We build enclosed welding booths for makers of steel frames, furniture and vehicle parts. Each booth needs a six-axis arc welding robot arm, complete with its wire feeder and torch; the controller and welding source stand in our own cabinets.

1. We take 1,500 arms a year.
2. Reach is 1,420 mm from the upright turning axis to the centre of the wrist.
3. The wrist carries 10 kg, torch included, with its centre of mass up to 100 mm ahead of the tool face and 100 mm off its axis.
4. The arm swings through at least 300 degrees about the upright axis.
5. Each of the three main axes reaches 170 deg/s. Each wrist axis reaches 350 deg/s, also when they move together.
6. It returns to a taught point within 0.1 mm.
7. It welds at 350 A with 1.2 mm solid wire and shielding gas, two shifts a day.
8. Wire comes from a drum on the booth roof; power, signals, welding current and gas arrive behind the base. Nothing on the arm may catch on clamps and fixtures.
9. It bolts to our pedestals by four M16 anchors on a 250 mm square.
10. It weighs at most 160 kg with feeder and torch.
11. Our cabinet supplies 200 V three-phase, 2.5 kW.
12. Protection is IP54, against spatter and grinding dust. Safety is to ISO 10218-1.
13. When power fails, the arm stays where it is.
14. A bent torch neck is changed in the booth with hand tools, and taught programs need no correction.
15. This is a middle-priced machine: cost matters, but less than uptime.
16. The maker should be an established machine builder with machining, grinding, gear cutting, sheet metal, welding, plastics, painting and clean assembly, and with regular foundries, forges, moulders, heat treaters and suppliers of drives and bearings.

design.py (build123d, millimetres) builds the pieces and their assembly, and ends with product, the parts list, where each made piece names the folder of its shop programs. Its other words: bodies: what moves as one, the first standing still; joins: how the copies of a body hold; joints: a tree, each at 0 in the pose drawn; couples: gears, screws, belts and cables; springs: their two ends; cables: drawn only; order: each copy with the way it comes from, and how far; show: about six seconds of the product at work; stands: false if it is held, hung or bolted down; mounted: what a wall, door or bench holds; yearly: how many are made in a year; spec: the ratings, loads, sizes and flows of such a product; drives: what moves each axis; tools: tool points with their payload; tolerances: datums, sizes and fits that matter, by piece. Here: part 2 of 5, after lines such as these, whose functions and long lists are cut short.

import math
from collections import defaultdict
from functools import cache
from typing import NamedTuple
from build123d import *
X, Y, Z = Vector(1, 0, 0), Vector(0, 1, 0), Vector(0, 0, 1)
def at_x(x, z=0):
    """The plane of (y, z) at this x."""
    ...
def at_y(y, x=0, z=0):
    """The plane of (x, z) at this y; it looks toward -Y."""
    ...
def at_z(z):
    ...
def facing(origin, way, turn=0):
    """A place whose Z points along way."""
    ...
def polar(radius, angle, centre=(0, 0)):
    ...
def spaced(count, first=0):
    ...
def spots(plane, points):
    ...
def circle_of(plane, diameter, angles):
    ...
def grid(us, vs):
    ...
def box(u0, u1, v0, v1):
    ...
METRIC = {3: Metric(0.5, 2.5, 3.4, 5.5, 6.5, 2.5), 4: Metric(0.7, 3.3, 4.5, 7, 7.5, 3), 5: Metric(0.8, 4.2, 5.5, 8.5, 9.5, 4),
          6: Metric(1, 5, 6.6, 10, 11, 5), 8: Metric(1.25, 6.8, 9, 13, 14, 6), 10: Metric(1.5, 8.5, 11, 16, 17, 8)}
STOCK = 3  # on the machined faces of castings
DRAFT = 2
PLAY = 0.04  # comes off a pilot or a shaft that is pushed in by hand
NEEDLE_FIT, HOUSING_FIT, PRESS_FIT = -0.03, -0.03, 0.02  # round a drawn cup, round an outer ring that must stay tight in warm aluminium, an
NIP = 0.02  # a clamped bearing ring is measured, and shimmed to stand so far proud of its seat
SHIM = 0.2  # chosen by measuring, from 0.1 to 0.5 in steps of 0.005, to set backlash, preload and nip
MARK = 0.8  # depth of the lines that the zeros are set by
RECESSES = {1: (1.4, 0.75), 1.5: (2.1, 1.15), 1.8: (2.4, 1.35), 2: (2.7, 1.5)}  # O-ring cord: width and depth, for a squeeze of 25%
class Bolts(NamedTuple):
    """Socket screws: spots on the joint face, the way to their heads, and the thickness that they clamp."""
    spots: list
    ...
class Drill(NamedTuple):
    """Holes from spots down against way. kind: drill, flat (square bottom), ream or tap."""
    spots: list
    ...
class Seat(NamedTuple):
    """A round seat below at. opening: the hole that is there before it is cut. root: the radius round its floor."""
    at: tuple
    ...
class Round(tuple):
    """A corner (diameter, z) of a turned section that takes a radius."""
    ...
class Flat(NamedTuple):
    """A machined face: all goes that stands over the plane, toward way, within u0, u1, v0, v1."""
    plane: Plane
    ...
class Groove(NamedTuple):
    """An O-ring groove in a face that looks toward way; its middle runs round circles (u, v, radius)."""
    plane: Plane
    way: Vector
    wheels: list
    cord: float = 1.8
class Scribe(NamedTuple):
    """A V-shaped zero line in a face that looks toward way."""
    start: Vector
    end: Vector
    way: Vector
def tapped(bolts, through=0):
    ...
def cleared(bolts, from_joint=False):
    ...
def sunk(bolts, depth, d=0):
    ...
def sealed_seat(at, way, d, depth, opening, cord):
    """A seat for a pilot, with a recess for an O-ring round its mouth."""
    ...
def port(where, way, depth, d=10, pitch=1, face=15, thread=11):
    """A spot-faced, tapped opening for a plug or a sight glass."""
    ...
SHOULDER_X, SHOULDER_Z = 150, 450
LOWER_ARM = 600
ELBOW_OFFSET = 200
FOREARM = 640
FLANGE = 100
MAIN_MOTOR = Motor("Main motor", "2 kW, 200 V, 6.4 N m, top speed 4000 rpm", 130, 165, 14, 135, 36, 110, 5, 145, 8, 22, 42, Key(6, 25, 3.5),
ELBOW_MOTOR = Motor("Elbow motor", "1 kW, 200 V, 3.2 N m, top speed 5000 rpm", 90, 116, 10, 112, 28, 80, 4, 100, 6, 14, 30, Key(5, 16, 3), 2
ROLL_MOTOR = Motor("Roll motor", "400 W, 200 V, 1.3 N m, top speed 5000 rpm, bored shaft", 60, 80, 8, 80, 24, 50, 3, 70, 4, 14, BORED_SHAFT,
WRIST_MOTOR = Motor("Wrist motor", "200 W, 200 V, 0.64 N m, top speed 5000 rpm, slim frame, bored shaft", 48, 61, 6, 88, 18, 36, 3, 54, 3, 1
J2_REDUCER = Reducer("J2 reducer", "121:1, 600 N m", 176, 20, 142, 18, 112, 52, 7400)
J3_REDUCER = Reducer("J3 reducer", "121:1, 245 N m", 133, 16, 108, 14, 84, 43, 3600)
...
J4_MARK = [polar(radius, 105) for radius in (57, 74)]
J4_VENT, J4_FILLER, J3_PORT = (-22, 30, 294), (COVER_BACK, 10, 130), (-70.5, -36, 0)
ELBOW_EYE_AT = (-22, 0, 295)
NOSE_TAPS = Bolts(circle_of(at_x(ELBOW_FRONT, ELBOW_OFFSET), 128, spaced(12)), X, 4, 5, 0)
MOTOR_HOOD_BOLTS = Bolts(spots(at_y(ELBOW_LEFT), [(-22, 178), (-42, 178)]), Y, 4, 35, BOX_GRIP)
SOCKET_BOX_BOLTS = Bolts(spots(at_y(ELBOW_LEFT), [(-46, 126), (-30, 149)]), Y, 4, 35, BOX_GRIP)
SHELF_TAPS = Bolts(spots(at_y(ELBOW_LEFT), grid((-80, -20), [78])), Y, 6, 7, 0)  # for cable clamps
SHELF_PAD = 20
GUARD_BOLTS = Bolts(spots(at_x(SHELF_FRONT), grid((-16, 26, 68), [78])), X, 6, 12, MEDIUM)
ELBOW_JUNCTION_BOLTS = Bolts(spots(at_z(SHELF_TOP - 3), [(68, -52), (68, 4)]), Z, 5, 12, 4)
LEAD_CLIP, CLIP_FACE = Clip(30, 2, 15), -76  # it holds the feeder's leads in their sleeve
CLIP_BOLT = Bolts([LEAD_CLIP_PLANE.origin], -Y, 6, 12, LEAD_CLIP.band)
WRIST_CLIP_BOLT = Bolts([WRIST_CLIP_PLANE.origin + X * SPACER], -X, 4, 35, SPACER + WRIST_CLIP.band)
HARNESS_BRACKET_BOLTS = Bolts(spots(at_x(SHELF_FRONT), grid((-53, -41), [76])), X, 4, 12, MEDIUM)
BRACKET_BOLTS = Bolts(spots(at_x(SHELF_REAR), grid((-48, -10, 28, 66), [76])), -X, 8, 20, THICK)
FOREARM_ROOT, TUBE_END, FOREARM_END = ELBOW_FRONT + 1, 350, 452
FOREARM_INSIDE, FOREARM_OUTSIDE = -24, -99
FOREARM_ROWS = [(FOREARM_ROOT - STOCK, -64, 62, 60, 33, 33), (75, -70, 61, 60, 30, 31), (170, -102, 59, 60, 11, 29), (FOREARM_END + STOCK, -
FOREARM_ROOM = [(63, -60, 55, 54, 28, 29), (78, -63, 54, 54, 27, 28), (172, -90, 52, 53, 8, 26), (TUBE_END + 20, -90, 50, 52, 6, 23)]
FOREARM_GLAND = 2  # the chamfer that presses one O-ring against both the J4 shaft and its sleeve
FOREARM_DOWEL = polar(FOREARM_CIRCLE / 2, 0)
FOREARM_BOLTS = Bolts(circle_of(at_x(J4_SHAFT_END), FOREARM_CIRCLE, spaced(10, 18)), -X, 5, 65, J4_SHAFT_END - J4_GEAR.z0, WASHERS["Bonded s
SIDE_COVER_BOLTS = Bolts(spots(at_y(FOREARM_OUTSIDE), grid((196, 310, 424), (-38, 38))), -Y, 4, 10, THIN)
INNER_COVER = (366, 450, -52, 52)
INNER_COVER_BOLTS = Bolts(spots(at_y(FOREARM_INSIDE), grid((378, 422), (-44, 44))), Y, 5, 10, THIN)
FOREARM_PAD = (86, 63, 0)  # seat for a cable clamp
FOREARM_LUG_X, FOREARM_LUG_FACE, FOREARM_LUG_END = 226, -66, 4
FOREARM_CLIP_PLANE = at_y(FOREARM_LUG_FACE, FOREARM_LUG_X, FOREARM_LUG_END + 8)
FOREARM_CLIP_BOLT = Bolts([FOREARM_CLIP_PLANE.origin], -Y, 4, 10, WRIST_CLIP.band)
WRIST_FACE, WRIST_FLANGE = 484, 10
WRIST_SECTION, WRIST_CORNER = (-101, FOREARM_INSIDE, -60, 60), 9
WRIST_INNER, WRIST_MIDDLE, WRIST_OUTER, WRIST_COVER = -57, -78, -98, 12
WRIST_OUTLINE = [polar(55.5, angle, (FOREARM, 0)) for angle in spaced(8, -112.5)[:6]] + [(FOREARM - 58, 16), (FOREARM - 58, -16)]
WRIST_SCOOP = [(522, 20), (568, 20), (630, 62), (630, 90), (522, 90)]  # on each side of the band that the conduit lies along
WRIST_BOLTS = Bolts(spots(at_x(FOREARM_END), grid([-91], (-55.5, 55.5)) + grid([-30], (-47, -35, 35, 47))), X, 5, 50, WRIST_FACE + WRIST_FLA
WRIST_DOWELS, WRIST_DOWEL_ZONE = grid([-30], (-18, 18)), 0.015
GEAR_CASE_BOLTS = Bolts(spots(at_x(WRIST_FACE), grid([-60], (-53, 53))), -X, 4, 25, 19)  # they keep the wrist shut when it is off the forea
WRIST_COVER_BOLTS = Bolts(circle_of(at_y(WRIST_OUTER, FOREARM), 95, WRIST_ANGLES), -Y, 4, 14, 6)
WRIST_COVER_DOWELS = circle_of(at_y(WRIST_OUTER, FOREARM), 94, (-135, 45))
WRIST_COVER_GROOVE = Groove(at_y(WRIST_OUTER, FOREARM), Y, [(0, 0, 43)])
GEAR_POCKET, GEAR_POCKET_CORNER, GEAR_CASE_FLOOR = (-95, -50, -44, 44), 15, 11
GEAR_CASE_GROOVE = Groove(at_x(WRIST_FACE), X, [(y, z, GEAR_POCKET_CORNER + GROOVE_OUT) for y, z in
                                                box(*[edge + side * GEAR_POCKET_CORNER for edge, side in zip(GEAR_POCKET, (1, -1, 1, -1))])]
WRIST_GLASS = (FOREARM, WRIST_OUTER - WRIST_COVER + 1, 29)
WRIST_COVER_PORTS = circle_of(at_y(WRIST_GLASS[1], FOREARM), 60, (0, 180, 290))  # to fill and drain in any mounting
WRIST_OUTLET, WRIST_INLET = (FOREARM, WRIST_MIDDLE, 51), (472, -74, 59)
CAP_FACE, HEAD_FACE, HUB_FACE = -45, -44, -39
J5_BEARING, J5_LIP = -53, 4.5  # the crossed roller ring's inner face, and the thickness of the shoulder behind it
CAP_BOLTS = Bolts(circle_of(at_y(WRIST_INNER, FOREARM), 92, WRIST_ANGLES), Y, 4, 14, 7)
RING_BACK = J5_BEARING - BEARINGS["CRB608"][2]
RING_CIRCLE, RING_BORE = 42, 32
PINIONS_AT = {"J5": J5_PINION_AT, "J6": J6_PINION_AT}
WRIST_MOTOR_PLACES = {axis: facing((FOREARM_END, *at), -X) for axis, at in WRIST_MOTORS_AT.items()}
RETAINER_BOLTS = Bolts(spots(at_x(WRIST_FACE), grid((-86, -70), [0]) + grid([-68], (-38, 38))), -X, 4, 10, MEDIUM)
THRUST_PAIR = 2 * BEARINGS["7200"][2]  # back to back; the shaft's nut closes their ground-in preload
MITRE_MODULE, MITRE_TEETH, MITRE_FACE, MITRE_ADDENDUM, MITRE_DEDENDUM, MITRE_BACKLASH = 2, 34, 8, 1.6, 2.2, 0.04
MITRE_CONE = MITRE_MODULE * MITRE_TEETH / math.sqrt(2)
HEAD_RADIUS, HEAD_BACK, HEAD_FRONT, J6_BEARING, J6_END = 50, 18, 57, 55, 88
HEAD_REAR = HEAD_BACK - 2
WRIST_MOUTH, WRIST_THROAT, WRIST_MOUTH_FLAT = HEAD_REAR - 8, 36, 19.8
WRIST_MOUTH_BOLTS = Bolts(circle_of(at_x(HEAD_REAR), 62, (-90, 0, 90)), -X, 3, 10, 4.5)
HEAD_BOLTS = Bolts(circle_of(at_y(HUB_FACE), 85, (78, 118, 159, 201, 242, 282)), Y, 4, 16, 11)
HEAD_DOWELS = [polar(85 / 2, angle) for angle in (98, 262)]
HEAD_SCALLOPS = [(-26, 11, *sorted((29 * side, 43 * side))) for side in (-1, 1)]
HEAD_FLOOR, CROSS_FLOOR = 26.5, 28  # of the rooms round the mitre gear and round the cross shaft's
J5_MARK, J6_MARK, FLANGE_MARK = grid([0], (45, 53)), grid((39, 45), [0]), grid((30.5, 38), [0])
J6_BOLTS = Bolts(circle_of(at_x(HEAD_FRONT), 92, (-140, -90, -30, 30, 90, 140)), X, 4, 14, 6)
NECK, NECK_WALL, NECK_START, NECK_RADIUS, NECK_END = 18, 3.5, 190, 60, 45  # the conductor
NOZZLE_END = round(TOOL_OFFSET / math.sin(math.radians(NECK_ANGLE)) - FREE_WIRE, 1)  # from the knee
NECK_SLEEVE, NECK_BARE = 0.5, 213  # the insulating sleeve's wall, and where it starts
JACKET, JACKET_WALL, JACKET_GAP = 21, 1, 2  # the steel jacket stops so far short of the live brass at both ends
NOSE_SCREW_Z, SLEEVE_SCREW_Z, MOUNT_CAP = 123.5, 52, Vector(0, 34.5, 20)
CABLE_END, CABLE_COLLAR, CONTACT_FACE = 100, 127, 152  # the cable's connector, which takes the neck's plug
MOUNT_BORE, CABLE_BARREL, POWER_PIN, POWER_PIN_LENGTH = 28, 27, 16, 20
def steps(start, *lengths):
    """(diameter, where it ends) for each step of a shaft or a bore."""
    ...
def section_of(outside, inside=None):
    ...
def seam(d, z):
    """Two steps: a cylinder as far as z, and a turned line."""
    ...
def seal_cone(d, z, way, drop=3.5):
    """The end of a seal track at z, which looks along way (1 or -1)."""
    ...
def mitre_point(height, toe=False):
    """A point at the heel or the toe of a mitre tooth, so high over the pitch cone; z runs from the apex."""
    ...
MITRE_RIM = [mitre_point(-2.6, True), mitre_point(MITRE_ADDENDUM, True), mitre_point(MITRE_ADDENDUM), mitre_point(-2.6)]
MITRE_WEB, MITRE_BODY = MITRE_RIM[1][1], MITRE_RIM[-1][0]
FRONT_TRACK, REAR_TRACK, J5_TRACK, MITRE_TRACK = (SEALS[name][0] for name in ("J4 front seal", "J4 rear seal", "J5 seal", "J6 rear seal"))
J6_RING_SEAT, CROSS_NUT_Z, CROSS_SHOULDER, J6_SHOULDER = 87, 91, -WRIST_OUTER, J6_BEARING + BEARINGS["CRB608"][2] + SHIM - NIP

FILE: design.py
J6_RING_HUB = section_of(steps(49 + SHIM, (21, 52), (25, 81), (49, J6_RING_SEAT), (RING_BORE - PLAY, CROSS_NUT_Z)), steps(49 + SHIM, (15, CROSS_NUT_Z)))
MITRE_GEAR_BLANK = section_of(seal_cone(MITRE_TRACK, HEAD_BACK, -1) + [(MITRE_TRACK, MITRE_WEB)] + MITRE_RIM[1:] + [(MITRE_BODY, J6_BEARING)] + steps(J6_BEARING, (60, 58)),
                              steps(HEAD_BACK, (40, 58)))
WRIST_MOUTH_BUSH = section_of([Round(72, WRIST_MOUTH, 1), (72, HEAD_REAR)] + steps(HEAD_REAR, (MITRE_TRACK + 0.4, HEAD_BACK - 0.5), (39, HEAD_BACK + 16)),
                              [Round(WRIST_THROAT, WRIST_MOUTH, 8), (WRIST_THROAT, HEAD_BACK + 16)])
# Flange and torch
J6_HOUSING = section_of(steps(HEAD_FRONT, (102, 63), (86, J6_END)),
                        steps(HEAD_FRONT, (76 + 2 * RECESSES[1.5][0], HEAD_FRONT + RECESSES[1.5][1]), (76, J6_SHOULDER), (71, J6_END - 8.3), (80, J6_END)))
TOOL_FLANGE = section_of(steps(58, (60 - 2 * RECESSES[1][0], 58 + RECESSES[1][1]), (60, J6_SHOULDER)) + seal_cone(65, J6_SHOULDER, -1, 2.2) + [(65, FLANGE)],
                         steps(58, (40, FLANGE)))
TORCH_ADAPTER = section_of(steps(-4, (73, 8)), steps(-4, (65 + PLAY, 0), (40, 8)))
MOUNT_BODY = section_of(steps(0.5, (40 - PLAY, 8), (73, 32), (66 - 0.1, SLEEVE_SCREW_Z + 4), (46, 102), (39.5, 106), (42, 120), (38, CABLE_COLLAR)),
                        [Round(MOUNT_BORE, 0.5, 3), (MOUNT_BORE, 68)] + steps(70, (MOUNT_BORE + 1, CABLE_COLLAR)))
MOUNT_RING = section_of(steps(32, (74, 46)), steps(32, (66, 46)))
MOUNT_SLEEVE = section_of(steps(46, *seam(73, 93), (73, 108.8)), steps(46, (66, 108.8)))  # short of the nose, which clamps the cable's collar
MOUNT_NOSE = section_of(steps(105, (66 - 0.1, 109), (73, 111), *seam(62, 135), (62, 148)) + [(48, 156), (48, 158)] + steps(158, (33.5, 162), (36, 176)),
                        steps(105, (42, 119), (43, 123), (38.2, CABLE_COLLAR + 6), (26, 176)))
PLUG_INSULATOR = section_of(steps(CABLE_COLLAR + 3, (38, CABLE_COLLAR + 6), (26 - PLAY, 177)), steps(CABLE_COLLAR + 3, (22, 177)))
NECK_PLUG = section_of(steps(138, (14 - PLAY, 142), (11.6, 144), (14 - PLAY, CONTACT_FACE), (22 - PLAY, 178), (24, 184), (22.4, 186), (26, NECK_BARE)),
                       steps(138, (8, NECK_START), (NECK + 0.1, NECK_BARE)))
NECK_COLLAR = section_of(steps(178, (29, 186)), steps(178, (24, 186)))
NECK_INSULATOR = section_of(steps(178, (32.5, 190), (29, 216)), steps(178, (29.2, 186), (26.2, 216)))
NECK_NUT = section_of(steps(162, *seam(42, 180), (42, 203)) + [(32, 212)], steps(162, (36, 175), (37, 179), (32.7, 190), (29.2, 212)))
TIP_HOLDER = section_of(steps(35, (NECK - 2 * NECK_WALL - 0.1, NECK_END), (NECK, 48), (13.6, 52), (16, 68), (13.6, 94)), steps(35, (5, 84), (6, 94)))
NOZZLE_HOLDER = section_of([(25, 22)] + steps(28, *seam(30, 49), (30, 58), (22.4, 61), (24, 72)), steps(22, (JACKET + 0.4, 48), (16, 72)))
GAS_NOZZLE = section_of(steps(58, *seam(29, 82), (29, 88)) + [(20, NOZZLE_END)], steps(58, (24, 75), (22.92, 88)) + steps(113, (16, NOZZLE_END)))
CONTACT_TIP = section_of(steps(86, (6, 92), (4.6, 94), (8, 112)) + [(4, NOZZLE_END - 1)],
                         steps(86, (2.5, 108)) + steps(108.33, (1.4, NOZZLE_END - 1)))  # M6, for 1.2 wire; a cone leads the wire in
# diameter, pitch, from, to, male
THREADS = {"Stop block": [(STOP_THREAD, STOP_PITCH, -STOP_SHANK, STOP_RELIEF, True)], "Elbow stop block": [(STOP_THREAD, STOP_PITCH, -STOP_SHANK, STOP_RELIEF, True)],
           "Hypoid pinion": [(8, 1, -173, -167, True)], "Cross shaft": [(15, 1, CROSS_NUT_Z - 1, CROSS_SHOULDER - 1.5, True)], "Mount body": [(42, 1.5, 106, 120, True)],
           "J4 gear shaft": [(J4_THREAD, 1, J4_SHAFT_REAR, COVER_BACK, True)], "J4 nut": [(J4_THREAD, 1, J4_NUT_BACK, COVER_BACK, False)],
           "J4 mouth bush": [(J4_THREAD, 1, J4_SHAFT_REAR - 0.5, J4_NUT_BACK, False)],
           "Mount nose": [(42, 1.5, 105, 119, False), (36, 1.5, 162, 176, True)], "Neck nut": [(36, 1.5, 162, 175, False)],
           "Tip holder": [(6, 1, 84, 94, False), (16, 1.5, 52, 68, True)], "Contact tip": [(6, 1, 86, 92, True)],
           "Nozzle holder": [(16, 1.5, 48, 72, False), (24, 1, 61, 72, True)], "Gas nozzle": [(24, 1, 58, 75, False)],
           "Neck plug": [(24, 1, 178, 184, True)], "Neck collar": [(24, 1, 178, 186, False)]}

# ---------------------------------------------------------------- sketches and features that pieces share

def rounded(corners, radius=0):
    """A polygon with round corners; a third number gives a corner a radius of its own."""
    with BuildSketch() as outline:
        Polygon(*[corner[:2] for corner in corners], align=None)
        for corner in corners:
            if r := corner[2] if len(corner) > 2 else radius:
                fillet(outline.vertices().sort_by_distance((*corner[:2], 0))[0], r)
    return outline.sketch


def belt(wheels):
    """The outline of tangents round circles (u, v, radius), anticlockwise; a negative radius is a hollow."""
    normals = []
    for (u0, v0, r0), (u1, v1, r1) in zip(wheels, wheels[1:] + wheels[:1]):
        normals.append(math.degrees(math.atan2(v1 - v0, u1 - u0) - math.acos((r0 - r1) / math.hypot(u1 - u0, v1 - v0))))
    with BuildSketch() as outline:
        with BuildLine():
            for k, (wheel, following) in enumerate(zip(wheels, wheels[1:] + wheels[:1])):
                wrap = (normals[k] - normals[k - 1]) % math.copysign(360, wheel[2])
                ThreePointArc(*[polar(wheel[2], normals[k - 1] + wrap * part, wheel) for part in (0, 0.5, 1)])
                Line(polar(wheel[2], normals[k], wheel), polar(following[2], normals[k], following))
        make_face()
    return outline.sketch


def disc(diameter, centre=(0, 0)):
    with BuildSketch() as outline:
        with Locations(centre):
            Circle(diameter / 2)
    return outline.sketch


def loop(wheels, grow=0):
    wheels = [(u, v, r + grow) for u, v, r in wheels]
    return belt(wheels) if len(wheels) > 1 else disc(2 * wheels[0][2], wheels[0][:2])


def pad(plane, outline, length, draft=0, edge=0):
    """The outline extruded from the plane (backward, if the length is negative), with draft, and a radius on its far edge."""
    way = math.copysign(1, length)
    with BuildPart() as solid:
        with BuildSketch():
            add(outline if way > 0 else outline.mirror(Plane.XZ))
        extrude(amount=abs(length), taper=draft)
        if edge:
            fillet(solid.faces().sort_by(Axis.Z)[-1].edges(), edge)
    return Plane(plane.origin, plane.x_dir, plane.z_dir * way) * solid.part


def parted(plane, outline, ahead, behind, edge=0, draft=DRAFT):
    """A cast body, drafted both ways from the parting plane."""
    return pad(plane, outline, ahead, draft, edge) + pad(plane, outline, -behind, draft, edge)


def blend(body, solid, radius):
    """Adds the solid to a casting, with a fillet where the two meet."""
    add(solid)
    fillet(body.edges(Select.NEW), radius)


def lofted(sections):
    with BuildPart() as solid:
        loft([plane * outline.face() for plane, outline in sections], ruled=True)
    return solid.part


def broken(section, size=0.3):
    """The section with a lead-in chamfer on each square outside corner."""
    points = []
    for before, here, after in zip(section[-1:] + section, section, section[1:] + section[:1]):
        a, b = (Vector((p[0] - here[0]) / 2, p[1] - here[1]) for p in (before, after))
        if size and not isinstance(here, Round) and here[0] > 3 and abs(a.dot(b)) < 1e-6 and a.cross(b).Z < 0 and min(a.length, b.length) > 2.5 * size:
            points += [(here[0] + 2 * size * v.X / v.length, here[1] + size * v.Y / v.length) for v in (a, b)]
        else:
            points.append(here)
    return points


def turned(section, lead=0.3):
    with BuildPart() as solid:
        with BuildSketch(Plane.XZ):
            add(rounded([(corner[0] / 2, corner[1], getattr(corner, "radius", 0)) for corner in broken(section, lead)]))
        revolve(axis=Axis.Z)
    return solid.part


def ring(bore, outside, z0, z1, lead=0):
    return turned(section_of(steps(z0, (outside, z1)), steps(z0, (bore, z1))), lead)


def cutters(feature):
    """The room that a machined feature takes."""
    if isinstance(feature, Flat):
        return [pad(feature.plane, rounded(box(*feature.limits), feature.corner), feature.above * feature.way.dot(feature.plane.z_dir))]
    if isinstance(feature, Groove):
        width, depth = RECESSES[feature.cord]
        return [pad(feature.plane, loop(feature.wheels, width / 2) - loop(feature.wheels, -width / 2), -depth * feature.way.dot(feature.plane.z_dir))]
    if isinstance(feature, Scribe):
        line = feature.end - feature.start
        return [pad(Plane(feature.start, line, feature.way), belt([(0, 0, MARK + 0.02), (line.length, 0, MARK + 0.02)]), -MARK, 45)]
    if isinstance(feature, Seat):
        mouth = feature.d + 2 * feature.lead
        wall = [Round(feature.d, -feature.depth, feature.root)] + ([(feature.d, -feature.lead), (mouth, 0)] if feature.lead else []) + [(mouth, feature.above + 0.01)]
        return [facing(feature.at, feature.way) * turned(section_of(wall), 0)]
    d, depth = feature.drilled
    size, _, length = feature.thread or (feature.d, 0, feature.depth)
    wall = steps(-depth, (d, -length), (size, feature.above)) if size > d else steps(-depth, (d, feature.above))
    hole = turned([(0, -depth - (0 if feature.kind == "flat" else 0.3 * d)), *wall, (0, feature.above)], 0)
    return [facing(spot, feature.way) * hole for spot in feature.spots]


def machine(*features):
    """Faces one by one, then all seats and holes."""
    for face in [feature for feature in features if isinstance(feature, Flat)]:
        add(cutters(face), mode=Mode.SUBTRACT)
    add([cutter for feature in features if not isinstance(feature, Flat) for cutter in cutters(feature)], mode=Mode.SUBTRACT)


def seen_from(place, bolts):
    """The same screws in the coordinates of a piece that stands at place."""
    plane = Plane(place)
    return bolts._replace(spots=[plane.to_local_coords(p) for p in bolts.spots], way=plane.to_local_coords(plane.origin + bolts.way))


def involute(base, radius):
    angle = math.acos(min(base / radius, 1))
    return math.degrees(math.tan(angle) - angle)


def hob(gear):
    """Cuts 20 degree involute teeth; a tooth stands on +X."""
    pitch, tip = gear.module * gear.teeth / 2, gear.tip / 2 + 0.05
    base, root = pitch * math.cos(math.radians(20)), pitch - (1.25 - gear.shift) * gear.module
    gap = gear.module * (math.pi / 2 - 2 * gear.shift * math.tan(math.radians(20))) + gear.backlash
    low = max(base, root)
    flank = [(r, math.degrees(gap / 2 / pitch) + involute(base, r) - involute(base, pitch)) for r in (low, 0.6 * low + 0.4 * tip, tip)]
    with BuildSketch() as space:
        with BuildLine():
            for side in (-1, 1):
                ThreePointArc(*[polar(r, side * angle) for r, angle in flank])
            floor = [(low, -1), (root, -1), (root, 1), (low, 1)] if root < base else [(root, -1), (root, 1)]
            Polyline(*[polar(r, side * flank[0][1]) for r, side in floor])
            Polyline(polar(tip, -flank[2][1]), (tip + gear.module / 2, 0), polar(tip, flank[2][1]))
        make_face()
    cutter = pad(at_z(gear.z0), space.sketch, gear.z1 - gear.z0)
    add([Rot(0, 0, angle) * cutter for angle in spaced(gear.teeth, 180 / gear.teeth)], mode=Mode.SUBTRACT)


def mitre_flank(height):
    """A point on the flank of the gap that lies on +X, at the heel."""
    base, r = MITRE_CONE * math.cos(math.radians(20)), MITRE_CONE + height
    half = math.degrees((math.pi * MITRE_MODULE / 2 + MITRE_BACKLASH) / 2 / MITRE_CONE) + involute(base, r) - involute(base, MITRE_CONE)
    along, across = polar(r, half)
    d, z = mitre_point(along - MITRE_CONE)
    return Vector(d / 2, across, z)


def cut_mitre_teeth(first_gap=0):
    left = [mitre_flank(height) for height in (-MITRE_DEDENDUM, 0, MITRE_ADDENDUM + 0.3)]
    right = [Vector(p.X, -p.Y, p.Z) for p in left]
    sections = []
    for size in (0.8, 1.02):
        with BuildLine() as outline:
            for flank in (left, right):
                ThreePointArc(*[p * size for p in flank])
            for k in (0, 2):
                Line(left[k] * size, right[k] * size)
        sections.append(outline.wire())
    gap = Solid.make_loft(sections, ruled=True)
    add([Rot(0, 0, angle) * gap for angle in spaced(MITRE_TEETH, first_gap)], mode=Mode.SUBTRACT)


def key_place(key, shaft, z):
    """Where a key lies in a shaft along Z, on its +X side."""
    return Plane((shaft / 2 - key.sunk, 0, z), Z, X).location


def cut_key_seat(key, shaft, z):
    add(key_place(key, shaft, z) * make_key(key), mode=Mode.SUBTRACT)


def keyway_reach(key, shaft):
    return shaft / 2 - key.sunk + key.width + 0.2


def cut_keyway(key, shaft, z0, z1):
    add(pad(at_z(z0), rounded(box(0, keyway_reach(key, shaft), -key.width / 2, key.width / 2)), z1 - z0), mode=Mode.SUBTRACT)


class Panel:
    """One flat of a bent sheet, lying on its plane, with the flanges that are bent from it."""

    def __init__(self, plane, corners, thickness=THIN, radius=THIN_RADIUS):
        self.plane, self.corners, self.thickness, self.radius, self.flanges = plane, corners, thickness, radius, []

    def flange(self, a, b, angle, shape, corner=3):
        """Bends a flange from the edge a to b, which has the outside on its left. shape: its length, or its corners."""
        edge = Vector(b) - Vector(a)
        start = Pos(*a) * Rot(0, 0, math.degrees(math.atan2(edge.Y, edge.X)))
        pivot = self.thickness + self.radius if angle > 0 else -self.radius
        corners = shape if isinstance(shape, list) else [(0, 0), (edge.length, 0), (edge.length, shape, corner), (0, shape, corner)]
        child = Panel(Plane(self.plane.location * start * Pos(0, 0, pivot) * Rot(angle, 0, 0) * Pos(0, 0, -pivot)), corners, self.thickness, self.radius)
        self.flanges.append((start, edge.length, angle, pivot, child))
        return child

    def fold(self):
        add(pad(self.plane, rounded(self.corners), self.thickness))
        for start, width, angle, pivot, child in self.flanges:
            place = self.plane.location * start
            hinge = Axis((0, 0, pivot), (math.copysign(1, angle), 0, 0)).located(place)
            revolve(place * (Plane.XZ * rounded(box(0, width, 0, self.thickness)).face()), hinge, abs(angle))
            child.fold()


# ---------------------------------------------------------------- base

def base_column(inset, top):
    """A cone with four leaning flats."""
    floor, half = at_z(-STOCK - 2 if inset else 0), BASE_FLATS[0] / 2 - inset
    with BuildPart() as column:
        add(pad(floor, disc(BASE_CONE[0] - 2 * inset), top - floor.origin.Z, BASE_CONE[1]))
        add(pad(floor, rounded(box(-half, half, -half, half)), top + 10, BASE_FLATS[1]), mode=Mode.INTERSECT)
    return column.part


@cache
def base_body():
    with BuildPart() as body:
        add(pad(at_z(-STOCK), rounded(box(*(-FOOT / 2, FOOT / 2) * 2), 14), FOOT_HEIGHT + STOCK, DRAFT, 2))
        blend(body, base_column(0, BASE_TOP + STOCK), 4)
        blend(body, pad(at_z(-STOCK), rounded(box(BASE_REAR - 7, -60, -92, 92), 12), BASE_BOX_TOP + STOCK, 1.5, 5), 3)  # connector box
        blend(body, pad(at_z(186), belt([(J1_STOP_RADIUS, 0, 20), (105, 0, 24)]), BASE_TOP + STOCK - 186, DRAFT), 4)  # lug for the stop
        split(bisect_by=at_x(BASE_REAR))
    return body.part


@cache
def base_room():
    with BuildPart() as room:
        add(base_column(BASE_WALL, BASE_TOP - BASE_ROOF))
        fillet(room.faces().sort_by(Axis.Z)[-1].edges(), 6)
        add(pad(at_z(-STOCK - 2), rounded(box(BASE_REAR + 16, -60, -83, 83), 10), 170, 1.5, 4))
        add(pad(at_x(BASE_REAR - 12), rounded(box(-69, 69, 38, 147), 10), 40))  # window behind the connector plate
        add(ring(0, LINER_WAY, BASE_TOP - BASE_ROOF - 1, BASE_TOP + STOCK + 2))
    return room.part


BASE_TOOLING = Drill(circle_of(at_z(BASE_TOP + STOCK), 100, spaced(3)), Z, 6.6, BASE_ROOF + STOCK + 1)
BASE_PIN_HOLES = Drill(spots(at_z(FOOT_HEIGHT), grid((-133, 133), (-102, 102))), Z, 8, FOOT_HEIGHT + STOCK + 1)
BASE_OUTLET = port([J1_OUTLET], -Y, J1_DRAIN.Y - J1_OUTLET.Y + J1_DRAIN_BORE / 2 + 1)[1]
BASE_CUTS = [
    Flat(at_z(0), -Z, (-200, 150, -150, 150)),
    Drill([p - Z * FOOT_HEIGHT for p in ANCHORS], -Z, 18, FOOT_HEIGHT + 2),
    Flat(at_z(BASE_TOP), Z, (-130, 160, -130, 130)),
    Seat((0, 0, BASE_TOP), Z, J1_CARRIER, CARRIER_PILOT, LINER_WAY),
    Seat((0, 0, J1_SEAT), Z, PIPE_FLANGE, J1_SEAT - PIPE_FOOT, LINER_WAY),
    Seat(J1_DRAIN, Z, J1_DRAIN_SEAL[0] + 2 * J1_DRAIN_SEAL[1], RECESSES[J1_DRAIN_SEAL[1]][1], lead=0), Drill([J1_DRAIN], Z, J1_DRAIN_BORE, J1_SEAT - J1_OUTLET.Z),
    tapped(J1_CARRIER_BOLTS), collar_seat(CARRIER_PIN, J1_DOWEL.spots, Z), J1_DOWEL,
    *stop_seats(BASE_STOP), BASE_STOP, Drill([Vector(*J1_ZERO, BASE_TOP)], Z, ZERO_PIN, 8, "ream"),
]


def make_base():
    with BuildPart() as base:
        add(base_body())
        add(base_room(), mode=Mode.SUBTRACT)
        machine(*BASE_CUTS, BASE_TOOLING, BASE_PIN_HOLES, BASE_OUTLET, tapped(PANEL_BOLTS))
    return base.part


# ---------------------------------------------------------------- turret

@cache
def turret_body():
    with BuildPart() as body:
        add(pad(at_z(TURRET_UNDERSIDE - STOCK), rounded(TURRET_PLAN, 24), TURRET_DECK - TURRET_UNDERSIDE + STOCK, DRAFT))
        chamfer(body.faces().sort_by(Axis.Z)[-1].edges(), 7)
        blend(body, parted(at_y(0), belt(UPRIGHT), SHOULDER_HALF + STOCK, SHOULDER_HALF + STOCK, 6), 6)
        add(pad(at_y(SHOULDER_HALF - 5), belt([(84, 304, 16), (138, 304, 16), (190, 364, 16), (84, 364, 16)]), -44, 10, 5))  # buttress
        add(pad(Plane(J1_MOTOR_PLACE).offset(-20), rounded(box(-67, 67, -67, 67), 28), 20 + STOCK, DRAFT))
        add(pad(at_z(TURRET_DECK - 5), disc(98), TURRET_PAD - TURRET_DECK + 5, DRAFT))  # boss of the pipe seal
    return body.part


@cache
def turret_rooms():
    gear_room = pad(at_z(TURRET_UNDERSIDE - STOCK - 1), disc(188), 34, DRAFT, 4) + ring(0, 58, 300, TURRET_PAD + 2)
    pinion_room = pad(at_z(TURRET_PAD + STOCK + 2), disc(62, J1_MOTOR_AT), -51, DRAFT, 3)
    shoulder_room = pad(at_y(SHOULDER_HALF + STOCK + 2), disc(102, (SHOULDER_X, SHOULDER_Z)), 2 * (SHOULDER_HALF + STOCK + 2))
    side_pocket = pad(at_y(76), rounded([(47, 344), (158, 344), (181, 368), (86, 368), (80, 420), (50, 420)], 8), 72, DRAFT, 4)
    under_motor = pad(at_z(TURRET_UNDERSIDE - STOCK - 1), belt([(-122, 76, 8), (*J1_MOTOR_AT, -38), (32, 135, 8), (2, 170, 8), (-108, 131, 8)]),
                      31, DRAFT, 4)
    return [gear_room + pinion_room, shoulder_room, side_pocket, under_motor]


TURRET_TOOLING = Drill(spots(at_z(TURRET_UNDERSIDE), [(-138, -48), (0, -123), (72, 98)]), -Z, 8, TURRET_DECK - TURRET_UNDERSIDE + 1)

TURRET_CUTS = [
    Flat(at_z(TURRET_UNDERSIDE), -Z, (-170, 150, -150, 210)),
    *sealed_seat((0, 0, TURRET_UNDERSIDE), -Z, J1_CASE_PILOT, 5, 186, 2),
    Seat((0, 0, 315), -Z, 100, 9, 58), Seat((0, 0, 324), -Z, 92, 1, 58, 0), Seat((0, 0, 325), -Z, 80, 8.3, 58), Seat((0, 0, 333.3), -Z, 64, 7.2, 58, 0),
    *stop_seats(TURRET_J1_STOP), TURRET_J1_STOP, cleared(J1_CASE_BOLTS, True), TURRET_TOOLING,
    Drill([Vector(*J1_ZERO, TURRET_UNDERSIDE)], -Z, ZERO_PIN, 26, "ream"), Drill([Vector(*J1_ZERO, TURRET_DECK)], Z, 9, 20),
    Seat((*J1_MOTOR_AT, TURRET_PAD + STOCK), Z, 168, STOCK, 60, 0),
    *motor_seat(MAIN_MOTOR, J1_MOTOR_PLACE, 60),
    tapped(J1_MOTOR_BOLTS), sunk(J1_CASE_BOLTS, 23), tapped(HOOD_BOLTS), tapped(TURRET_JUNCTION_BOLTS),
    *port(J1_PORTS, Z, 15), *port([J2_PORT], Z, 48), *port([EYE_AT], Z, 22, 10, 1.5, 26, 19),
    Flat(at_y(-SHOULDER_HALF), -Y, (15, 260, TURRET_DECK + 8, 560), 16, 10),
    Seat(J2_REDUCER_PLACE.position, -Y, J2_REDUCER.body, J2_REDUCER.spigot + 1, 102),
    Seat(TURRET_J2_STOPS.spots[1] - Y * STOCK, -Y, STOP_FOOT + 2, STOCK, 0, 0, 4), tapped(J2_CASE_BOLTS), *stop_seats(TURRET_J2_STOPS), TURRET_J2_STOPS,
    Drill(spots(Plane(J2_REDUCER_PLACE), [J2_ZERO]), -Y, ZERO_PIN, 8, "ream"),
    Flat(at_y(SHOULDER_HALF), Y, (15, 260, 382, 560), corner=10),
    *motor_seat(MAIN_MOTOR, J2_MOTOR_PLACE, 102),
    tapped(J2_MOTOR_BOLTS),
]


def make_turret():
    with BuildPart() as turret:
        add(turret_body())
        add(turret_rooms(), mode=Mode.SUBTRACT)
        machine(*TURRET_CUTS)
    return turret.part


# ---------------------------------------------------------------- lower arm

def arm_side(inset):
    """The arm from the side: two bosses and a waist."""
    shoulder, waist, elbow = (half - inset for half in ARM_SIDE)
    hollows = [(waist + 600, 250, -600), (waist + 200, 500, -200)]
    return belt([(0, 0, shoulder), *hollows, (0, LOWER_ARM, elbow), *[(-u, v, r) for u, v, r in hollows[::-1]]])


def arm_trough(wall=0):
    outline = belt([(0, z, ARM_TROUGH_WIDTH / 2 + wall) for z in ARM_TROUGH])
    return pad(at_y(ARM_OUTSIDE - 1), outline, -ARM_TROUGH_DEPTH - 1 - wall, DRAFT, 3 + wall)


@cache
def lower_arm_body():
    with BuildPart() as body:
        add(parted(at_y(ARM_PARTING), arm_side(0), 70, 60))
        add(pad(at_x(-90), rounded(ARM_INNER + ARM_OUTER), 180), mode=Mode.INTERSECT)
        fronts = [face for face in body.faces() if abs(face.normal_at().Y) > 0.5]
        fillet([edge for edge in body.edges() if sum(edge in face.edges() for face in fronts) == 1], 6)
        add(arm_trough(), mode=Mode.SUBTRACT)
        fillet(body.edges(Select.NEW), 2)
    return body.part


@cache
def lower_arm_recesses():
    """Round the screws at shoulder and elbow."""
    ends = arm_side(ARM_RIM) - rounded(box(-90, 90, *ARM_BOX))
    floor = pad(at_x(-90), rounded(ARM_FLOOR + [(-220, 690), (-220, -90)]), 180)
    return [pad(at_y(ARM_OUTSIDE - 1), end.fillet_2d(10, [v for v in end.vertices() if round(v.Y) in ARM_BOX]), -100, DRAFT) & floor for end in ends.faces()]


@cache
def lower_arm_room():
    """The inside of the box, with its hand holes, the back of the trough, and bosses for screws and stops"""
    low, high = ARM_BOX[0] + ARM_WALL, ARM_BOX[1] - ARM_WALL
    with BuildPart() as room:
        add(parted(at_y(ARM_PARTING), arm_side(ARM_WALL), 70, 60))
        add(pad(at_x(-90), rounded(ARM_FLOOR + [(y + ARM_WALL, z, r) for y, z, r in ARM_OUTER]) & rounded(box(-220, -90, low, high)), 180), mode=Mode.INTERSECT)
        add(arm_trough(ARM_WALL), mode=Mode.SUBTRACT)
        fillet(room.edges(Select.NEW), 2)
        for spot in ARM_STOPS.spots:
            add(pad(at_y(spot.Y, z=spot.Z), disc(STOP_FOOT + 4), 40, edge=4), mode=Mode.SUBTRACT)
        for spot in ARM_COVER_BOLTS.spots + ARM_CLAMP_BOLTS.spots:
            add(pad(at_y(ARM_OUTSIDE), belt([(spot.X, spot.Z, 7), (2 * spot.X, spot.Z, 9)]), -18, edge=3), mode=Mode.SUBTRACT)
        for z in ARM_HAND_HOLES:
            add(pad(at_y(ARM_OUTSIDE, z=z), disc(ARM_HAND_HOLE), -ARM_TROUGH_DEPTH - ARM_WALL - 2))
    return room.part


ARM_TOOLING = Drill(spots(at_y(-129), grid((-14, 14), ARM_HAND_HOLES)), Y, 5, ARM_WALL + 1)  # plugged afterwards
ARM_ZERO_PINS = Drill(spots(at_y(ARM_J2_FACE), [J2_ZERO]) + spots(at_y(ARM_J3_FACE, z=LOWER_ARM), [J3_ZERO]), Y, ZERO_PIN, 23, "ream")
LOWER_ARM_CUTS = [
    Flat(at_y(ARM_J2_FACE), Y, (-90, 90, -90, 150)), Flat(at_y(ARM_J3_FACE), Y, (-90, 90, 480, 690)),
    Seat((0, ARM_J2_FACE, 0), Y, J2_REDUCER.output, CARRIER_PILOT), Seat((0, ARM_J3_FACE, LOWER_ARM), Y, J3_REDUCER.output, CARRIER_PILOT),
    *[Seat(at, Y, ARM_SEAL[0] + 2 * ARM_SEAL[1], RECESSES[ARM_SEAL[1]][1], lead=0) for at in ARM_SEALS_AT], *stop_seats(ARM_STOPS),
    collar_seat(CARRIER_PIN, ARM_J2_DOWEL.spots, Y), ARM_J2_DOWEL, collar_seat(J3_CARRIER_PIN, ARM_J3_DOWEL.spots, Y), ARM_J3_DOWEL, ARM_ZERO_PINS,
    sunk(ARM_J2_BOLTS, 2, 21), cleared(ARM_J2_BOLTS), sunk(ARM_J3_BOLTS, 2, 17), cleared(ARM_J3_BOLTS),
    tapped(ARM_COVER_BOLTS), tapped(ARM_CLAMP_BOLTS), *port(ARM_PORTS, -Y, 18.5),
    *[Flat(at_y(ARM_OUTSIDE + GROMMET_DEPTH, z=z), -Y, GROMMET_SEAT, GROMMET_DEPTH, GROMMET_CORNER) for z in ARM_CLAMP_Z],
]


def make_lower_arm():
    with BuildPart() as arm:
        add(lower_arm_body())
        add([*lower_arm_recesses(), lower_arm_room()], mode=Mode.SUBTRACT)
        machine(*LOWER_ARM_CUTS, ARM_TOOLING, ARM_STOPS)
    return arm.part


# ---------------------------------------------------------------- elbow

@cache
def elbow_body():
    section = rounded(ELBOW_SECTION, 8)
    with BuildPart() as body:
        add(pad(at_x(0, ELBOW_OFFSET), section, ELBOW_REAR - STOCK, 1.2))
        add(lofted([(at_x(0, ELBOW_OFFSET), section), (at_x(12, ELBOW_OFFSET), rounded([(0.995 * y, 0.995 * z) for y, z in ELBOW_SECTION], 8)),
                    (at_x(ELBOW_FRONT + STOCK, ELBOW_OFFSET), rounded(ELBOW_NOSE, 12))]))
        shelf = rounded(box(ELBOW_FACE + 1, ELBOW_LEFT - 1, SHELF_UNDERSIDE, SHELF_TOP), 6)
        add(parted(at_x(0), shelf, SHELF_FRONT + STOCK, STOCK - SHELF_REAR, 4, 1.2))
        for spot in SHELF_TAPS.spots:
            add(pad(at_y(ELBOW_LEFT - 4, spot.X, spot.Z), rounded(box(*(-SHELF_PAD / 2, SHELF_PAD / 2) * 2), 5), -4 - STOCK, 10))
        web = belt([(0, 0, 75), (68, 41, 19), (72, 68, 12), (-56, 66, 12)])
        add(pad(at_y(ELBOW_FACE - STOCK), web, -30))
        add(pad(at_y(ELBOW_FACE), disc(142), ELBOW_FACE - J3_MOTOR_FACE - STOCK))
    return body.part


@cache
def elbow_rooms():
    """The oil bath of the J4 gears, and the grease room of J3"""
    oil_room = pad(at_x(ELBOW_REAR - STOCK - 2), belt(OIL_BATH), GEAR_ROOM_FLOOR - ELBOW_REAR + STOCK + 2, edge=3) + pad(at_x(0, ELBOW_OFFSET), disc(88), ELBOW_FRONT + STOCK + 2)
    return [oil_room, pad(at_y(ELBOW_FACE - STOCK - 2), disc(72), ELBOW_FACE - J3_MOTOR_FACE - 2 * STOCK - 4)]


# The fixture's three screws go through the casting from its right; two of them use the shelf's tapped holes
ELBOW_TOOLING = Drill([*SHELF_TAPS.spots, Vector(-20, ELBOW_LEFT, 108)], Y, METRIC[6].tap_drill, 22)
ELBOW_TOOLING_BORES = Drill([Vector(p.X, ELBOW_FACE - STOCK, p.Z) for p in ELBOW_TOOLING.spots], -Y, 14, ELBOW_LEFT - ELBOW_FACE + STOCK - 20)
ELBOW_CUTS = [
    Flat(at_x(SHELF_REAR), -X, (-80, 100, 50, 110)),
    Flat(at_x(ELBOW_REAR), -X, (-90, 98, SHELF_TOP + 1, 310), corner=10),
    Seat((GEAR_ROOM_FLOOR, *COUNTER_AT), -X, NEEDLE_BEARING_OD + NEEDLE_FIT, COUNTER_END + WASHERS["Thrust washer"][2] - GEAR_ROOM_FLOOR),
    tapped(ELBOW_COVER_BOLTS), collar_seat(ELBOW_COVER_PIN, ELBOW_DOWELS, -X), Drill(ELBOW_DOWELS, -X, 5, 9, "ream"),
    tapped(BRACKET_BOLTS), *port([J3_PORT], -X, 38),
    Flat(at_x(SHELF_FRONT), X, (-80, 100, 20, 110)),
    Flat(at_x(ELBOW_FRONT), X, (-90, 90, 115, 290)),
    Seat((ELBOW_FRONT, 0, ELBOW_OFFSET), X, SEALS["J4 front seal"][1], 8.3, 88),
    Seat((ELBOW_FRONT - 8.3, 0, ELBOW_OFFSET), X, BEARINGS["7816"][1] + HOUSING_FIT, ELBOW_FRONT - 8.3 - J4_FRONT_SHOULDER, 88),
    Seat((J4_FRONT_SHOULDER, 0, ELBOW_OFFSET), X, 94, J4_FRONT_SHOULDER - GEAR_ROOM_FLOOR + 1, 88, 0),
    tapped(GUARD_BOLTS), tapped(HARNESS_BRACKET_BOLTS), tapped(NOSE_TAPS), Scribe(*spots(at_x(ELBOW_FRONT, ELBOW_OFFSET), J4_MARK), X),
    Flat(at_y(ELBOW_FACE), -Y, (-90, 100, -90, 95)),
    Seat((0, ELBOW_FACE, 0), -Y, J3_REDUCER.body, J3_REDUCER.spigot + 1, 72),
    tapped(J3_CASE_BOLTS), *stop_seats(ELBOW_STOP), ELBOW_STOP, Drill(spots(at_y(ELBOW_FACE), [J3_ZERO]), -Y, ZERO_PIN, 8, "ream"),
    Flat(at_y(CLIP_FACE), -Y, (-12, 12, 152, 190), corner=5), tapped(CLIP_BOLT),
    Flat(at_y(ELBOW_LEFT), Y, (-130, 100, 50, 300)),
    Flat(at_y(J3_MOTOR_FACE), Y, (-85, 85, -85, 47), corner=10),
    *motor_seat(ELBOW_MOTOR, J3_MOTOR_PLACE, 72),
    tapped(J3_MOTOR_BOLTS), tapped(MOTOR_HOOD_BOLTS), tapped(SOCKET_BOX_BOLTS), ELBOW_TOOLING, tapped(SHELF_TAPS), *port([J4_GLASS], Y, 15, 16, 1.5, 33, 12),
    Flat(at_z(SHELF_TOP - 3), Z, (54, 96, -76, 16), corner=10), tapped(ELBOW_JUNCTION_BOLTS), *port([J4_VENT], Z, 18), *port([ELBOW_EYE_AT], Z, 22, 10, 1.5, 26, 19),
]


def make_elbow_housing():
    with BuildPart() as elbow:
        add(elbow_body())
        add(elbow_rooms(), mode=Mode.SUBTRACT)
        machine(*ELBOW_CUTS, ELBOW_TOOLING_BORES)
    return elbow.part


@cache
def elbow_cover_body():
    ear = J4_MOTOR_BOLTS.spots[3]
    outline = [(ELBOW_LEFT, -103), (ELBOW_LEFT, -22), (ear.Y + 9, ear.Z - ELBOW_OFFSET - 4), (ELBOW_LEFT + 3, 63), (62, 96), (-14, 96), (-76, 32), (-76, -35), (-57, -103)]
    return pad(at_x(ELBOW_REAR + 2, ELBOW_OFFSET), rounded(outline, 8), -ELBOW_COVER - 4, DRAFT, 3)


def elbow_cover_room():
    return pad(at_x(ELBOW_REAR + 3, ELBOW_OFFSET), disc(62), -ELBOW_COVER - 6, DRAFT)


# Three holes outside the O-ring, sunk from both sides, take the fixture's screws
COVER_TOOLING = Drill(spots(at_x(ELBOW_REAR + 2, ELBOW_OFFSET), [(6, 86), (-20, -93), (42, -93)]), X, 6.6, ELBOW_COVER + 5)
COVER_TOOLING_BORES = [Drill(COVER_TOOLING.spots, X, 13, 7), Drill([p - X * (ELBOW_COVER + 4) for p in COVER_TOOLING.spots], -X, 13, 7)]
ELBOW_COVER_CUTS = [
    Flat(at_x(ELBOW_REAR), X, (-90, 120, 85, 310)),
    Seat((ELBOW_REAR, 0, ELBOW_OFFSET), X, 67, ELBOW_REAR - J4_REAR_SHOULDER + 0.5, 60, 0),
    Seat((ELBOW_REAR, *COUNTER_AT), X, BEARINGS["6000"][1], BEARINGS["6000"][2] + SHIM), Drill([Vector(ELBOW_REAR - BEARINGS["6000"][2], *COUNTER_AT)], X, 19, 1, "flat"),
    Drill([Vector(ELBOW_REAR, *J4_MOTOR_AT)], X, PINION_WAY, ELBOW_COVER, "flat"), ELBOW_GROOVE,
    Drill(ELBOW_DOWELS, X, 5, ELBOW_COVER + 0.3, "ream"),  # through, so that the same two holes locate the motor's seat
    Flat(at_x(COVER_BACK), -X, (-90, 120, 85, 310)),
    Seat((COVER_BACK, 0, ELBOW_OFFSET), -X, SEALS["J4 rear seal"][1], SEALS["J4 rear seal"][2], 60),
    Seat((J4_NUT_FACE - 0.5, 0, ELBOW_OFFSET), -X, BEARINGS["7811"][1] + HOUSING_FIT, BEARINGS["7811"][2] + 0.5, 60), tapped(WRIST_CLIP_BOLT),
    *motor_seat(ROLL_MOTOR, J4_MOTOR_PLACE),
    tapped(J4_MOTOR_BOLTS), sunk(ELBOW_COVER_BOLTS, 6), cleared(ELBOW_COVER_BOLTS, True),
    port([J4_FILLER], -X, 14)[1], Drill([Vector(J4_FILLER) + X * ELBOW_COVER], X, 9, 8),
]


def make_elbow_cover():
    with BuildPart() as cover:
        add(elbow_cover_body())
        add(elbow_cover_room(), mode=Mode.SUBTRACT)
        machine(*ELBOW_COVER_CUTS, COVER_TOOLING, *COVER_TOOLING_BORES)
    return cover.part


# ---------------------------------------------------------------- forearm

def forearm_section(x, right, left, half, right_chamfer, left_chamfer):
    """Eight sides with round corners; the upright ones lean in from the parting at z = 0."""
    lean = math.tan(math.radians(1.5))
    upper = [(left - lean * (half - left_chamfer), half - left_chamfer, 20), (left - left_chamfer, half, 20),
             (right + right_chamfer, half, 0.8 * right_chamfer), (right + lean * (half - right_chamfer), half - right_chamfer, 0.8 * right_chamfer)]
    return at_x(x), rounded([(left, 0), *upper, (right, 0), *[(y, -z, r) for y, z, r in upper[::-1]]])


@cache
def forearm_body():
    with BuildPart() as body:
        add(lofted([forearm_section(*row) for row in FOREARM_ROWS]))
        channel = rounded(box(TUBE_END, 600, FOREARM_INSIDE + 1, 120), 10)  # the left half ends, and the conduit runs in the open
        add([pad(at_z(side * 66), channel, -side * 66, 1.5) for side in (-1, 1)], mode=Mode.SUBTRACT)
        x, y, _ = FOREARM_PAD
        blend(body, pad(at_y(y - 6), rounded([(x - 17, -16, 15), (x + 22, -16, 5), (x + 22, 16, 5), (x - 17, 16, 15)]), -6 - STOCK, 20), 2)
    return body.part


@cache
def forearm_room():
    with BuildPart() as room:
        add(lofted([forearm_section(*row) for row in FOREARM_ROOM]))
        fillet(room.faces().sort_by(Axis.X)[0].edges(), 4)
        lug_root = Plane((FOREARM_LUG_X, FOREARM_LUG_FACE, 56))
        add(pad(lug_root, rounded(box(-9, 9, -4.5, 12), 5), FOREARM_LUG_END - lug_root.origin.Z, DRAFT, 2), mode=Mode.SUBTRACT)
        fillet(room.edges(Select.NEW), 3)
        add(pad(at_z(-60), rounded(box(TUBE_END - 4, 500, -35, FOREARM_INSIDE + 3), 4), 120), mode=Mode.SUBTRACT)
        add(pad(at_x(TUBE_END), rounded(box(-89.5, -35.5, -51, 51), 9), FOREARM_END + STOCK + 2 - TUBE_END))  # the wrist motors' way in
        add(pad(at_x(FOREARM_ROOT - STOCK - 2), disc(J4_BORE), 30))
        add(pad(at_y(-85), rounded(box(208, 412, -29, 29), 12), 20))
        add(pad(at_y(-40), rounded(box(378, 430, -32, 32), 10), -21))
    return room.part


FOREARM_CUTS = [
    Flat(at_y(FOREARM_OUTSIDE), -Y, (150, 470, -70, 70)), Flat(FOREARM_CLIP_PLANE, -Y, (-13, 13, -14, 8), corner=5),
    tapped(SIDE_COVER_BOLTS, 12), tapped(FOREARM_CLIP_BOLT, 11),
    Flat(at_y(FOREARM_PAD[1]), Y, (60, 130, -30, 30)), tapped(Bolts([Vector(FOREARM_PAD)], Y, 6, 8, 0), 10),
    Flat(at_y(FOREARM_INSIDE), Y, (INNER_COVER[0] - 2, 470, -70, 70), corner=10), tapped(INNER_COVER_BOLTS, 12),
    Flat(at_x(FOREARM_ROOT), -X, (-80, 80, -80, 80)), Seat((FOREARM_ROOT, 0, 0), -X, 80, J4_SHAFT_END - FOREARM_ROOT, J4_BORE, FOREARM_GLAND), tapped(FOREARM_BOLTS),
    Drill([Vector(J4_SHAFT_END, *FOREARM_DOWEL)], -X, 4, DOWEL_DEPTH, "ream"), Scribe(*spots(at_x(FOREARM_ROOT), J4_MARK), -X),
    Flat(at_x(FOREARM_END), X, (-110, -10, -70, 70)), tapped(WRIST_BOLTS), Drill(spots(at_x(FOREARM_END), WRIST_DOWELS), X, 5, 8, "ream"),
]


def make_forearm():
    with BuildPart() as forearm:
        add(forearm_body())
        add(forearm_room(), mode=Mode.SUBTRACT)
        machine(*FOREARM_CUTS)
    return forearm.part


# ---------------------------------------------------------------- wrist

GEAR_CASE_CUTS = [
    Flat(at_x(FOREARM_END + GEAR_CASE_FLOOR), X, GEAR_POCKET, WRIST_FACE - FOREARM_END - GEAR_CASE_FLOOR, GEAR_POCKET_CORNER), GEAR_CASE_GROOVE,
    cleared(WRIST_BOLTS._replace(grip=WRIST_FACE - FOREARM_END)),
    Drill(spots(at_x(WRIST_FACE), WRIST_DOWELS), X, 5, WRIST_FACE - FOREARM_END + 1, "ream"),
    *[seat for place in WRIST_MOTOR_PLACES.values() for seat in motor_seat(WRIST_MOTOR, place)],
    Drill([place.position + X * 3 for place in WRIST_MOTOR_PLACES.values()], -X, PINION_WAY, GEAR_CASE_FLOOR - 2, "flat"),
    *[tapped(motor_bolts(WRIST_MOTOR, place)) for place in WRIST_MOTOR_PLACES.values()],
    sunk(GEAR_CASE_BOLTS, WRIST_FACE - FOREARM_END - GEAR_CASE_BOLTS.grip), cleared(GEAR_CASE_BOLTS),
    *port([WRIST_INLET], Z, 20),
]


def make_wrist_gear_case():
    with BuildPart() as case:
        add(pad(at_x(FOREARM_END), rounded(box(*WRIST_SECTION), WRIST_CORNER), WRIST_FACE - FOREARM_END))
        machine(*GEAR_CASE_CUTS)
    return case.part


@cache
def wrist_housing_body():
    parting = at_y(WRIST_MIDDLE)
    right, left, low, high = WRIST_SECTION
    neck = rounded(box(WRIST_FACE - 30, FOREARM, -48, 48))
    with BuildPart() as body:
        add(pad(parting, neck, 19, 28, 6))
        add(pad(parting, neck, -21, DRAFT, 6))
        split(bisect_by=at_x(WRIST_FACE + 4))
        scoop = pad(at_y(WRIST_INNER), rounded(WRIST_SCOOP, 14), 7.5, 45)
        add([scoop, scoop.mirror(Plane.XY)], mode=Mode.SUBTRACT)
        add(parted(parting, rounded(WRIST_OUTLINE, 22), WRIST_MIDDLE - WRIST_OUTER + STOCK, WRIST_INNER - WRIST_MIDDLE + STOCK))
        flange = parted(parting, rounded(box(WRIST_FACE - STOCK, WRIST_FACE + WRIST_FLANGE + STOCK, low - 0.5, high + 0.5)), WRIST_MIDDLE - right, left - WRIST_MIDDLE, draft=1.2)
        add(flange.fillet(7, [edge for edge in flange.edges().filter_by(Axis.X) if abs(edge.center().Y - WRIST_MIDDLE) > 1]))
    return body.part


def wrist_housing_room():
    return pad(at_y(WRIST_OUTER - STOCK - 1, FOREARM), disc(78), -24, DRAFT) + pad(at_y(WRIST_INNER + STOCK + 1, FOREARM), disc(66), 25, DRAFT)


WRIST_SEAT = WRIST_FACE + WRIST_FLANGE
NEEDLE_END = FOREARM - 48

WRIST_HOUSING_CUTS = [
    Flat(at_y(WRIST_OUTER), -Y, (570, 700, -65, 65)),
    Seat((FOREARM, WRIST_OUTER, 0), -Y, 83, RING_BACK - J5_LIP - WRIST_OUTER, 64, root=1.5),
    Flat(at_y(-85.5), -Y, (WRIST_SEAT, WRIST_SEAT + 14, 44.5, 72), 17, 6), Flat(at_y(-85.5), -Y, (WRIST_SEAT, WRIST_SEAT + 14, -72, -44.5), 17, 6),
    tapped(WRIST_COVER_BOLTS), collar_seat(WRIST_COVER_PIN, WRIST_COVER_DOWELS, -Y), Drill(WRIST_COVER_DOWELS, -Y, 3, 6, "ream"),
    Flat(at_y(WRIST_INNER), Y, (570, 700, -65, 65)),
    Seat((FOREARM, WRIST_INNER, 0), Y, 76, WRIST_INNER - RING_BACK, 64, 0.3), Seat((FOREARM, RING_BACK, 0), Y, 71, J5_LIP + 0.5, 64, 0),
    Flat(at_y(-36), Y, (WRIST_SEAT, WRIST_SEAT + 22, -72, 72), 13, 10),
    tapped(CAP_BOLTS),
    Flat(at_x(WRIST_FACE), -X, (-110, -15, -70, 70)), tapped(RETAINER_BOLTS),
    tapped(GEAR_CASE_BOLTS), *[Seat((WRIST_FACE, *at), -X, BEARINGS["7200"][1], THRUST_PAIR + SHIM - NIP) for at in PINIONS_AT.values()],
    Drill(spots(at_x(WRIST_FACE + 17), PINIONS_AT.values()), -X, 21, NEEDLE_END - 12 - WRIST_FACE - 17, "flat"),
    Drill(spots(at_x(NEEDLE_END - 12), PINIONS_AT.values()), -X, NEEDLE_BEARING_OD + NEEDLE_FIT, NEEDLE_BEARING_L + 0.5, "ream"),
    Drill(spots(at_x(NEEDLE_END), PINIONS_AT.values()), -X, 16, 19, "flat"),
    cleared(WRIST_BOLTS._replace(spots=[p + X * (WRIST_FACE - FOREARM_END) for p in WRIST_BOLTS.spots], grip=WRIST_FLANGE), True),
    Drill(spots(at_x(WRIST_FACE), WRIST_DOWELS), -X, 5, WRIST_FLANGE + 1, "ream"),
    *port([WRIST_OUTLET], Z, 14, thread=12),
]


def make_wrist_housing():
    with BuildPart() as housing:
        add(wrist_housing_body())
        add(wrist_housing_room(), mode=Mode.SUBTRACT)
        machine(*WRIST_HOUSING_CUTS)
    return housing.part


def wrist_cover_body():
    return pad(at_y(WRIST_OUTER + 2), rounded(WRIST_OUTLINE, 22), WRIST_COVER + 2, 5, 2)


WRIST_COVER_CUTS = [
    Flat(at_y(WRIST_OUTER), Y, (570, 700, -65, 65)),
    Seat((FOREARM, WRIST_OUTER, 0), Y, 26, 8 + SHIM), Drill([Vector(FOREARM, WRIST_OUTER - 8, 0)], Y, 19, 0.8, "flat"),
    Drill(WRIST_COVER_DOWELS, Y, 3, 6, "ream"), WRIST_COVER_GROOVE,
    sunk(WRIST_COVER_BOLTS, WRIST_COVER - WRIST_COVER_BOLTS.grip), cleared(WRIST_COVER_BOLTS),
    *port([WRIST_GLASS], -Y, 17, 16, 1.5, 28, 14), *port(WRIST_COVER_PORTS, -Y, 15, thread=13),
]


def make_wrist_cover():
    with BuildPart() as cover:
        add(wrist_cover_body())
        machine(*WRIST_COVER_CUTS)
    return cover.part


@cache
def wrist_head_body():
    parting, half = HEAD_FRONT + 2, HEAD_RADIUS + 2
    with BuildPart() as barrel:
        add(pad(at_x(parting), disc(2 * half), -19, DRAFT, 2))
        blend(barrel, pad(at_x(parting), disc(86), HEAD_REAR - parting, DRAFT, 5), 4)
    with BuildPart() as body:
        add(pad(at_y(0), belt([(0, 0, HEAD_RADIUS), (parting, 0, half)]), 58))
        add(pad(at_z(-60), rounded([(parting, -21), (-60, -24), (-60, -60), (parting, -60)]), 120), mode=Mode.INTERSECT)
        blend(body, barrel.part, 2)
        split(bisect_by=Plane((parting, HEAD_FACE - 4.5, 0), Z, (math.tan(math.radians(1.5)), 1, 0)))
    return body.part


def wrist_head_room():
    return pad(at_x(HEAD_FRONT + 3), disc(67), -31, DRAFT, 3)


WRIST_HEAD_CUTS = [
    Flat(at_x(HEAD_FRONT), X, (-60, 60, -60, 60)),
    Seat((HEAD_FRONT, 0, 0), X, 76, HEAD_FRONT - J6_BEARING, 64), Seat((J6_BEARING, 0, 0), X, 72, 22, 64, 0), Seat((J6_BEARING - 22, 0, 0), X, 72, J6_BEARING - 22 - HEAD_FLOOR, 0, 0),
    Seat((HEAD_FLOOR, 0, 0), X, MITRE_TRACK + 0.6, 11, lead=0), Seat((HEAD_FLOOR, 0, 0), X, SEALS["J6 rear seal"][1], 4.3, MITRE_TRACK), tapped(J6_BOLTS),
    Flat(at_y(HEAD_FACE), -Y, (-60, 70, -60, 60), 9),
    Seat((0, HEAD_FACE, 0), -Y, 94, HUB_FACE - HEAD_FACE), Seat((0, HUB_FACE, 0), -Y, 72, -HUB_FACE - CROSS_FLOOR, lead=0), Seat((0, HUB_FACE, 0), -Y, 78, RECESSES[1.5][1], 72, 0),
    *[Flat(at_y(-24.5), Y, limits, corner=5) for limits in HEAD_SCALLOPS],
    sunk(HEAD_BOLTS, 7), cleared(HEAD_BOLTS, True), Drill(spots(at_y(HUB_FACE), HEAD_DOWELS), -Y, 4, 6, "ream"), Scribe(*spots(at_y(HEAD_FACE), J5_MARK), -Y),
]


def make_wrist_head():
    with BuildPart() as head:
        add(wrist_head_body())
        add(wrist_head_room(), mode=Mode.SUBTRACT)
        machine(*WRIST_HEAD_CUTS, tapped(WRIST_MOUTH_BOLTS))
    return head.part


# ---------------------------------------------------------------- sheet metal

def flat_cover(plane, limits, corner, thickness=THIN):
    return Panel(plane, rounded_box(limits, corner), thickness)


def rounded_box(limits, corner):
    return [(*point, corner) for point in box(*limits)]


def through_sheet(bolts, offset=0):
    """Clearance holes in a sheet that lies so far over the joint face."""
    return Drill([p + bolts.way * offset for p in bolts.spots], bolts.way, METRIC[bolts.d].clearance, 0, "flat", THICK)


def sheet_piece(panel, *holes):
    with BuildPart() as sheet:
        panel.fold()
        machine(*holes)
    return sheet.part


def connector_plate_panel():
    return flat_cover(at_x(PANEL_FACE), (-85, 85, 18, 166), 8, THICK)


def welding_bush(play=0):
    return disc(WELDING_BUSH + 2 * play) - rounded(box(WELDING_FLAT + play, WELDING_BUSH, -WELDING_BUSH, WELDING_BUSH))


def connector_plate_blank():
    back = at_x(BASE_REAR)
    holes = [Drill(spots(back, [at]), X, d, THICK, "flat") for at, d in ((PANEL_SOCKETS["gas"], SOCKET_THREAD + 0.4), (BATTERY_AT, 12))]
    with BuildPart() as plate:
        add(sheet_piece(connector_plate_panel(), through_sheet(PANEL_BOLTS), through_sheet(EARTH_STUD, -THICK), *holes,
                        Flat(at_x(BASE_REAR, HARNESS_Z), -X, HARNESS_CUTOUT, THICK, 2)))
        add(pad(back, Pos(*PANEL_SOCKETS["welding"]) * welding_bush(0.2), -THICK), mode=Mode.SUBTRACT)
    return plate.part
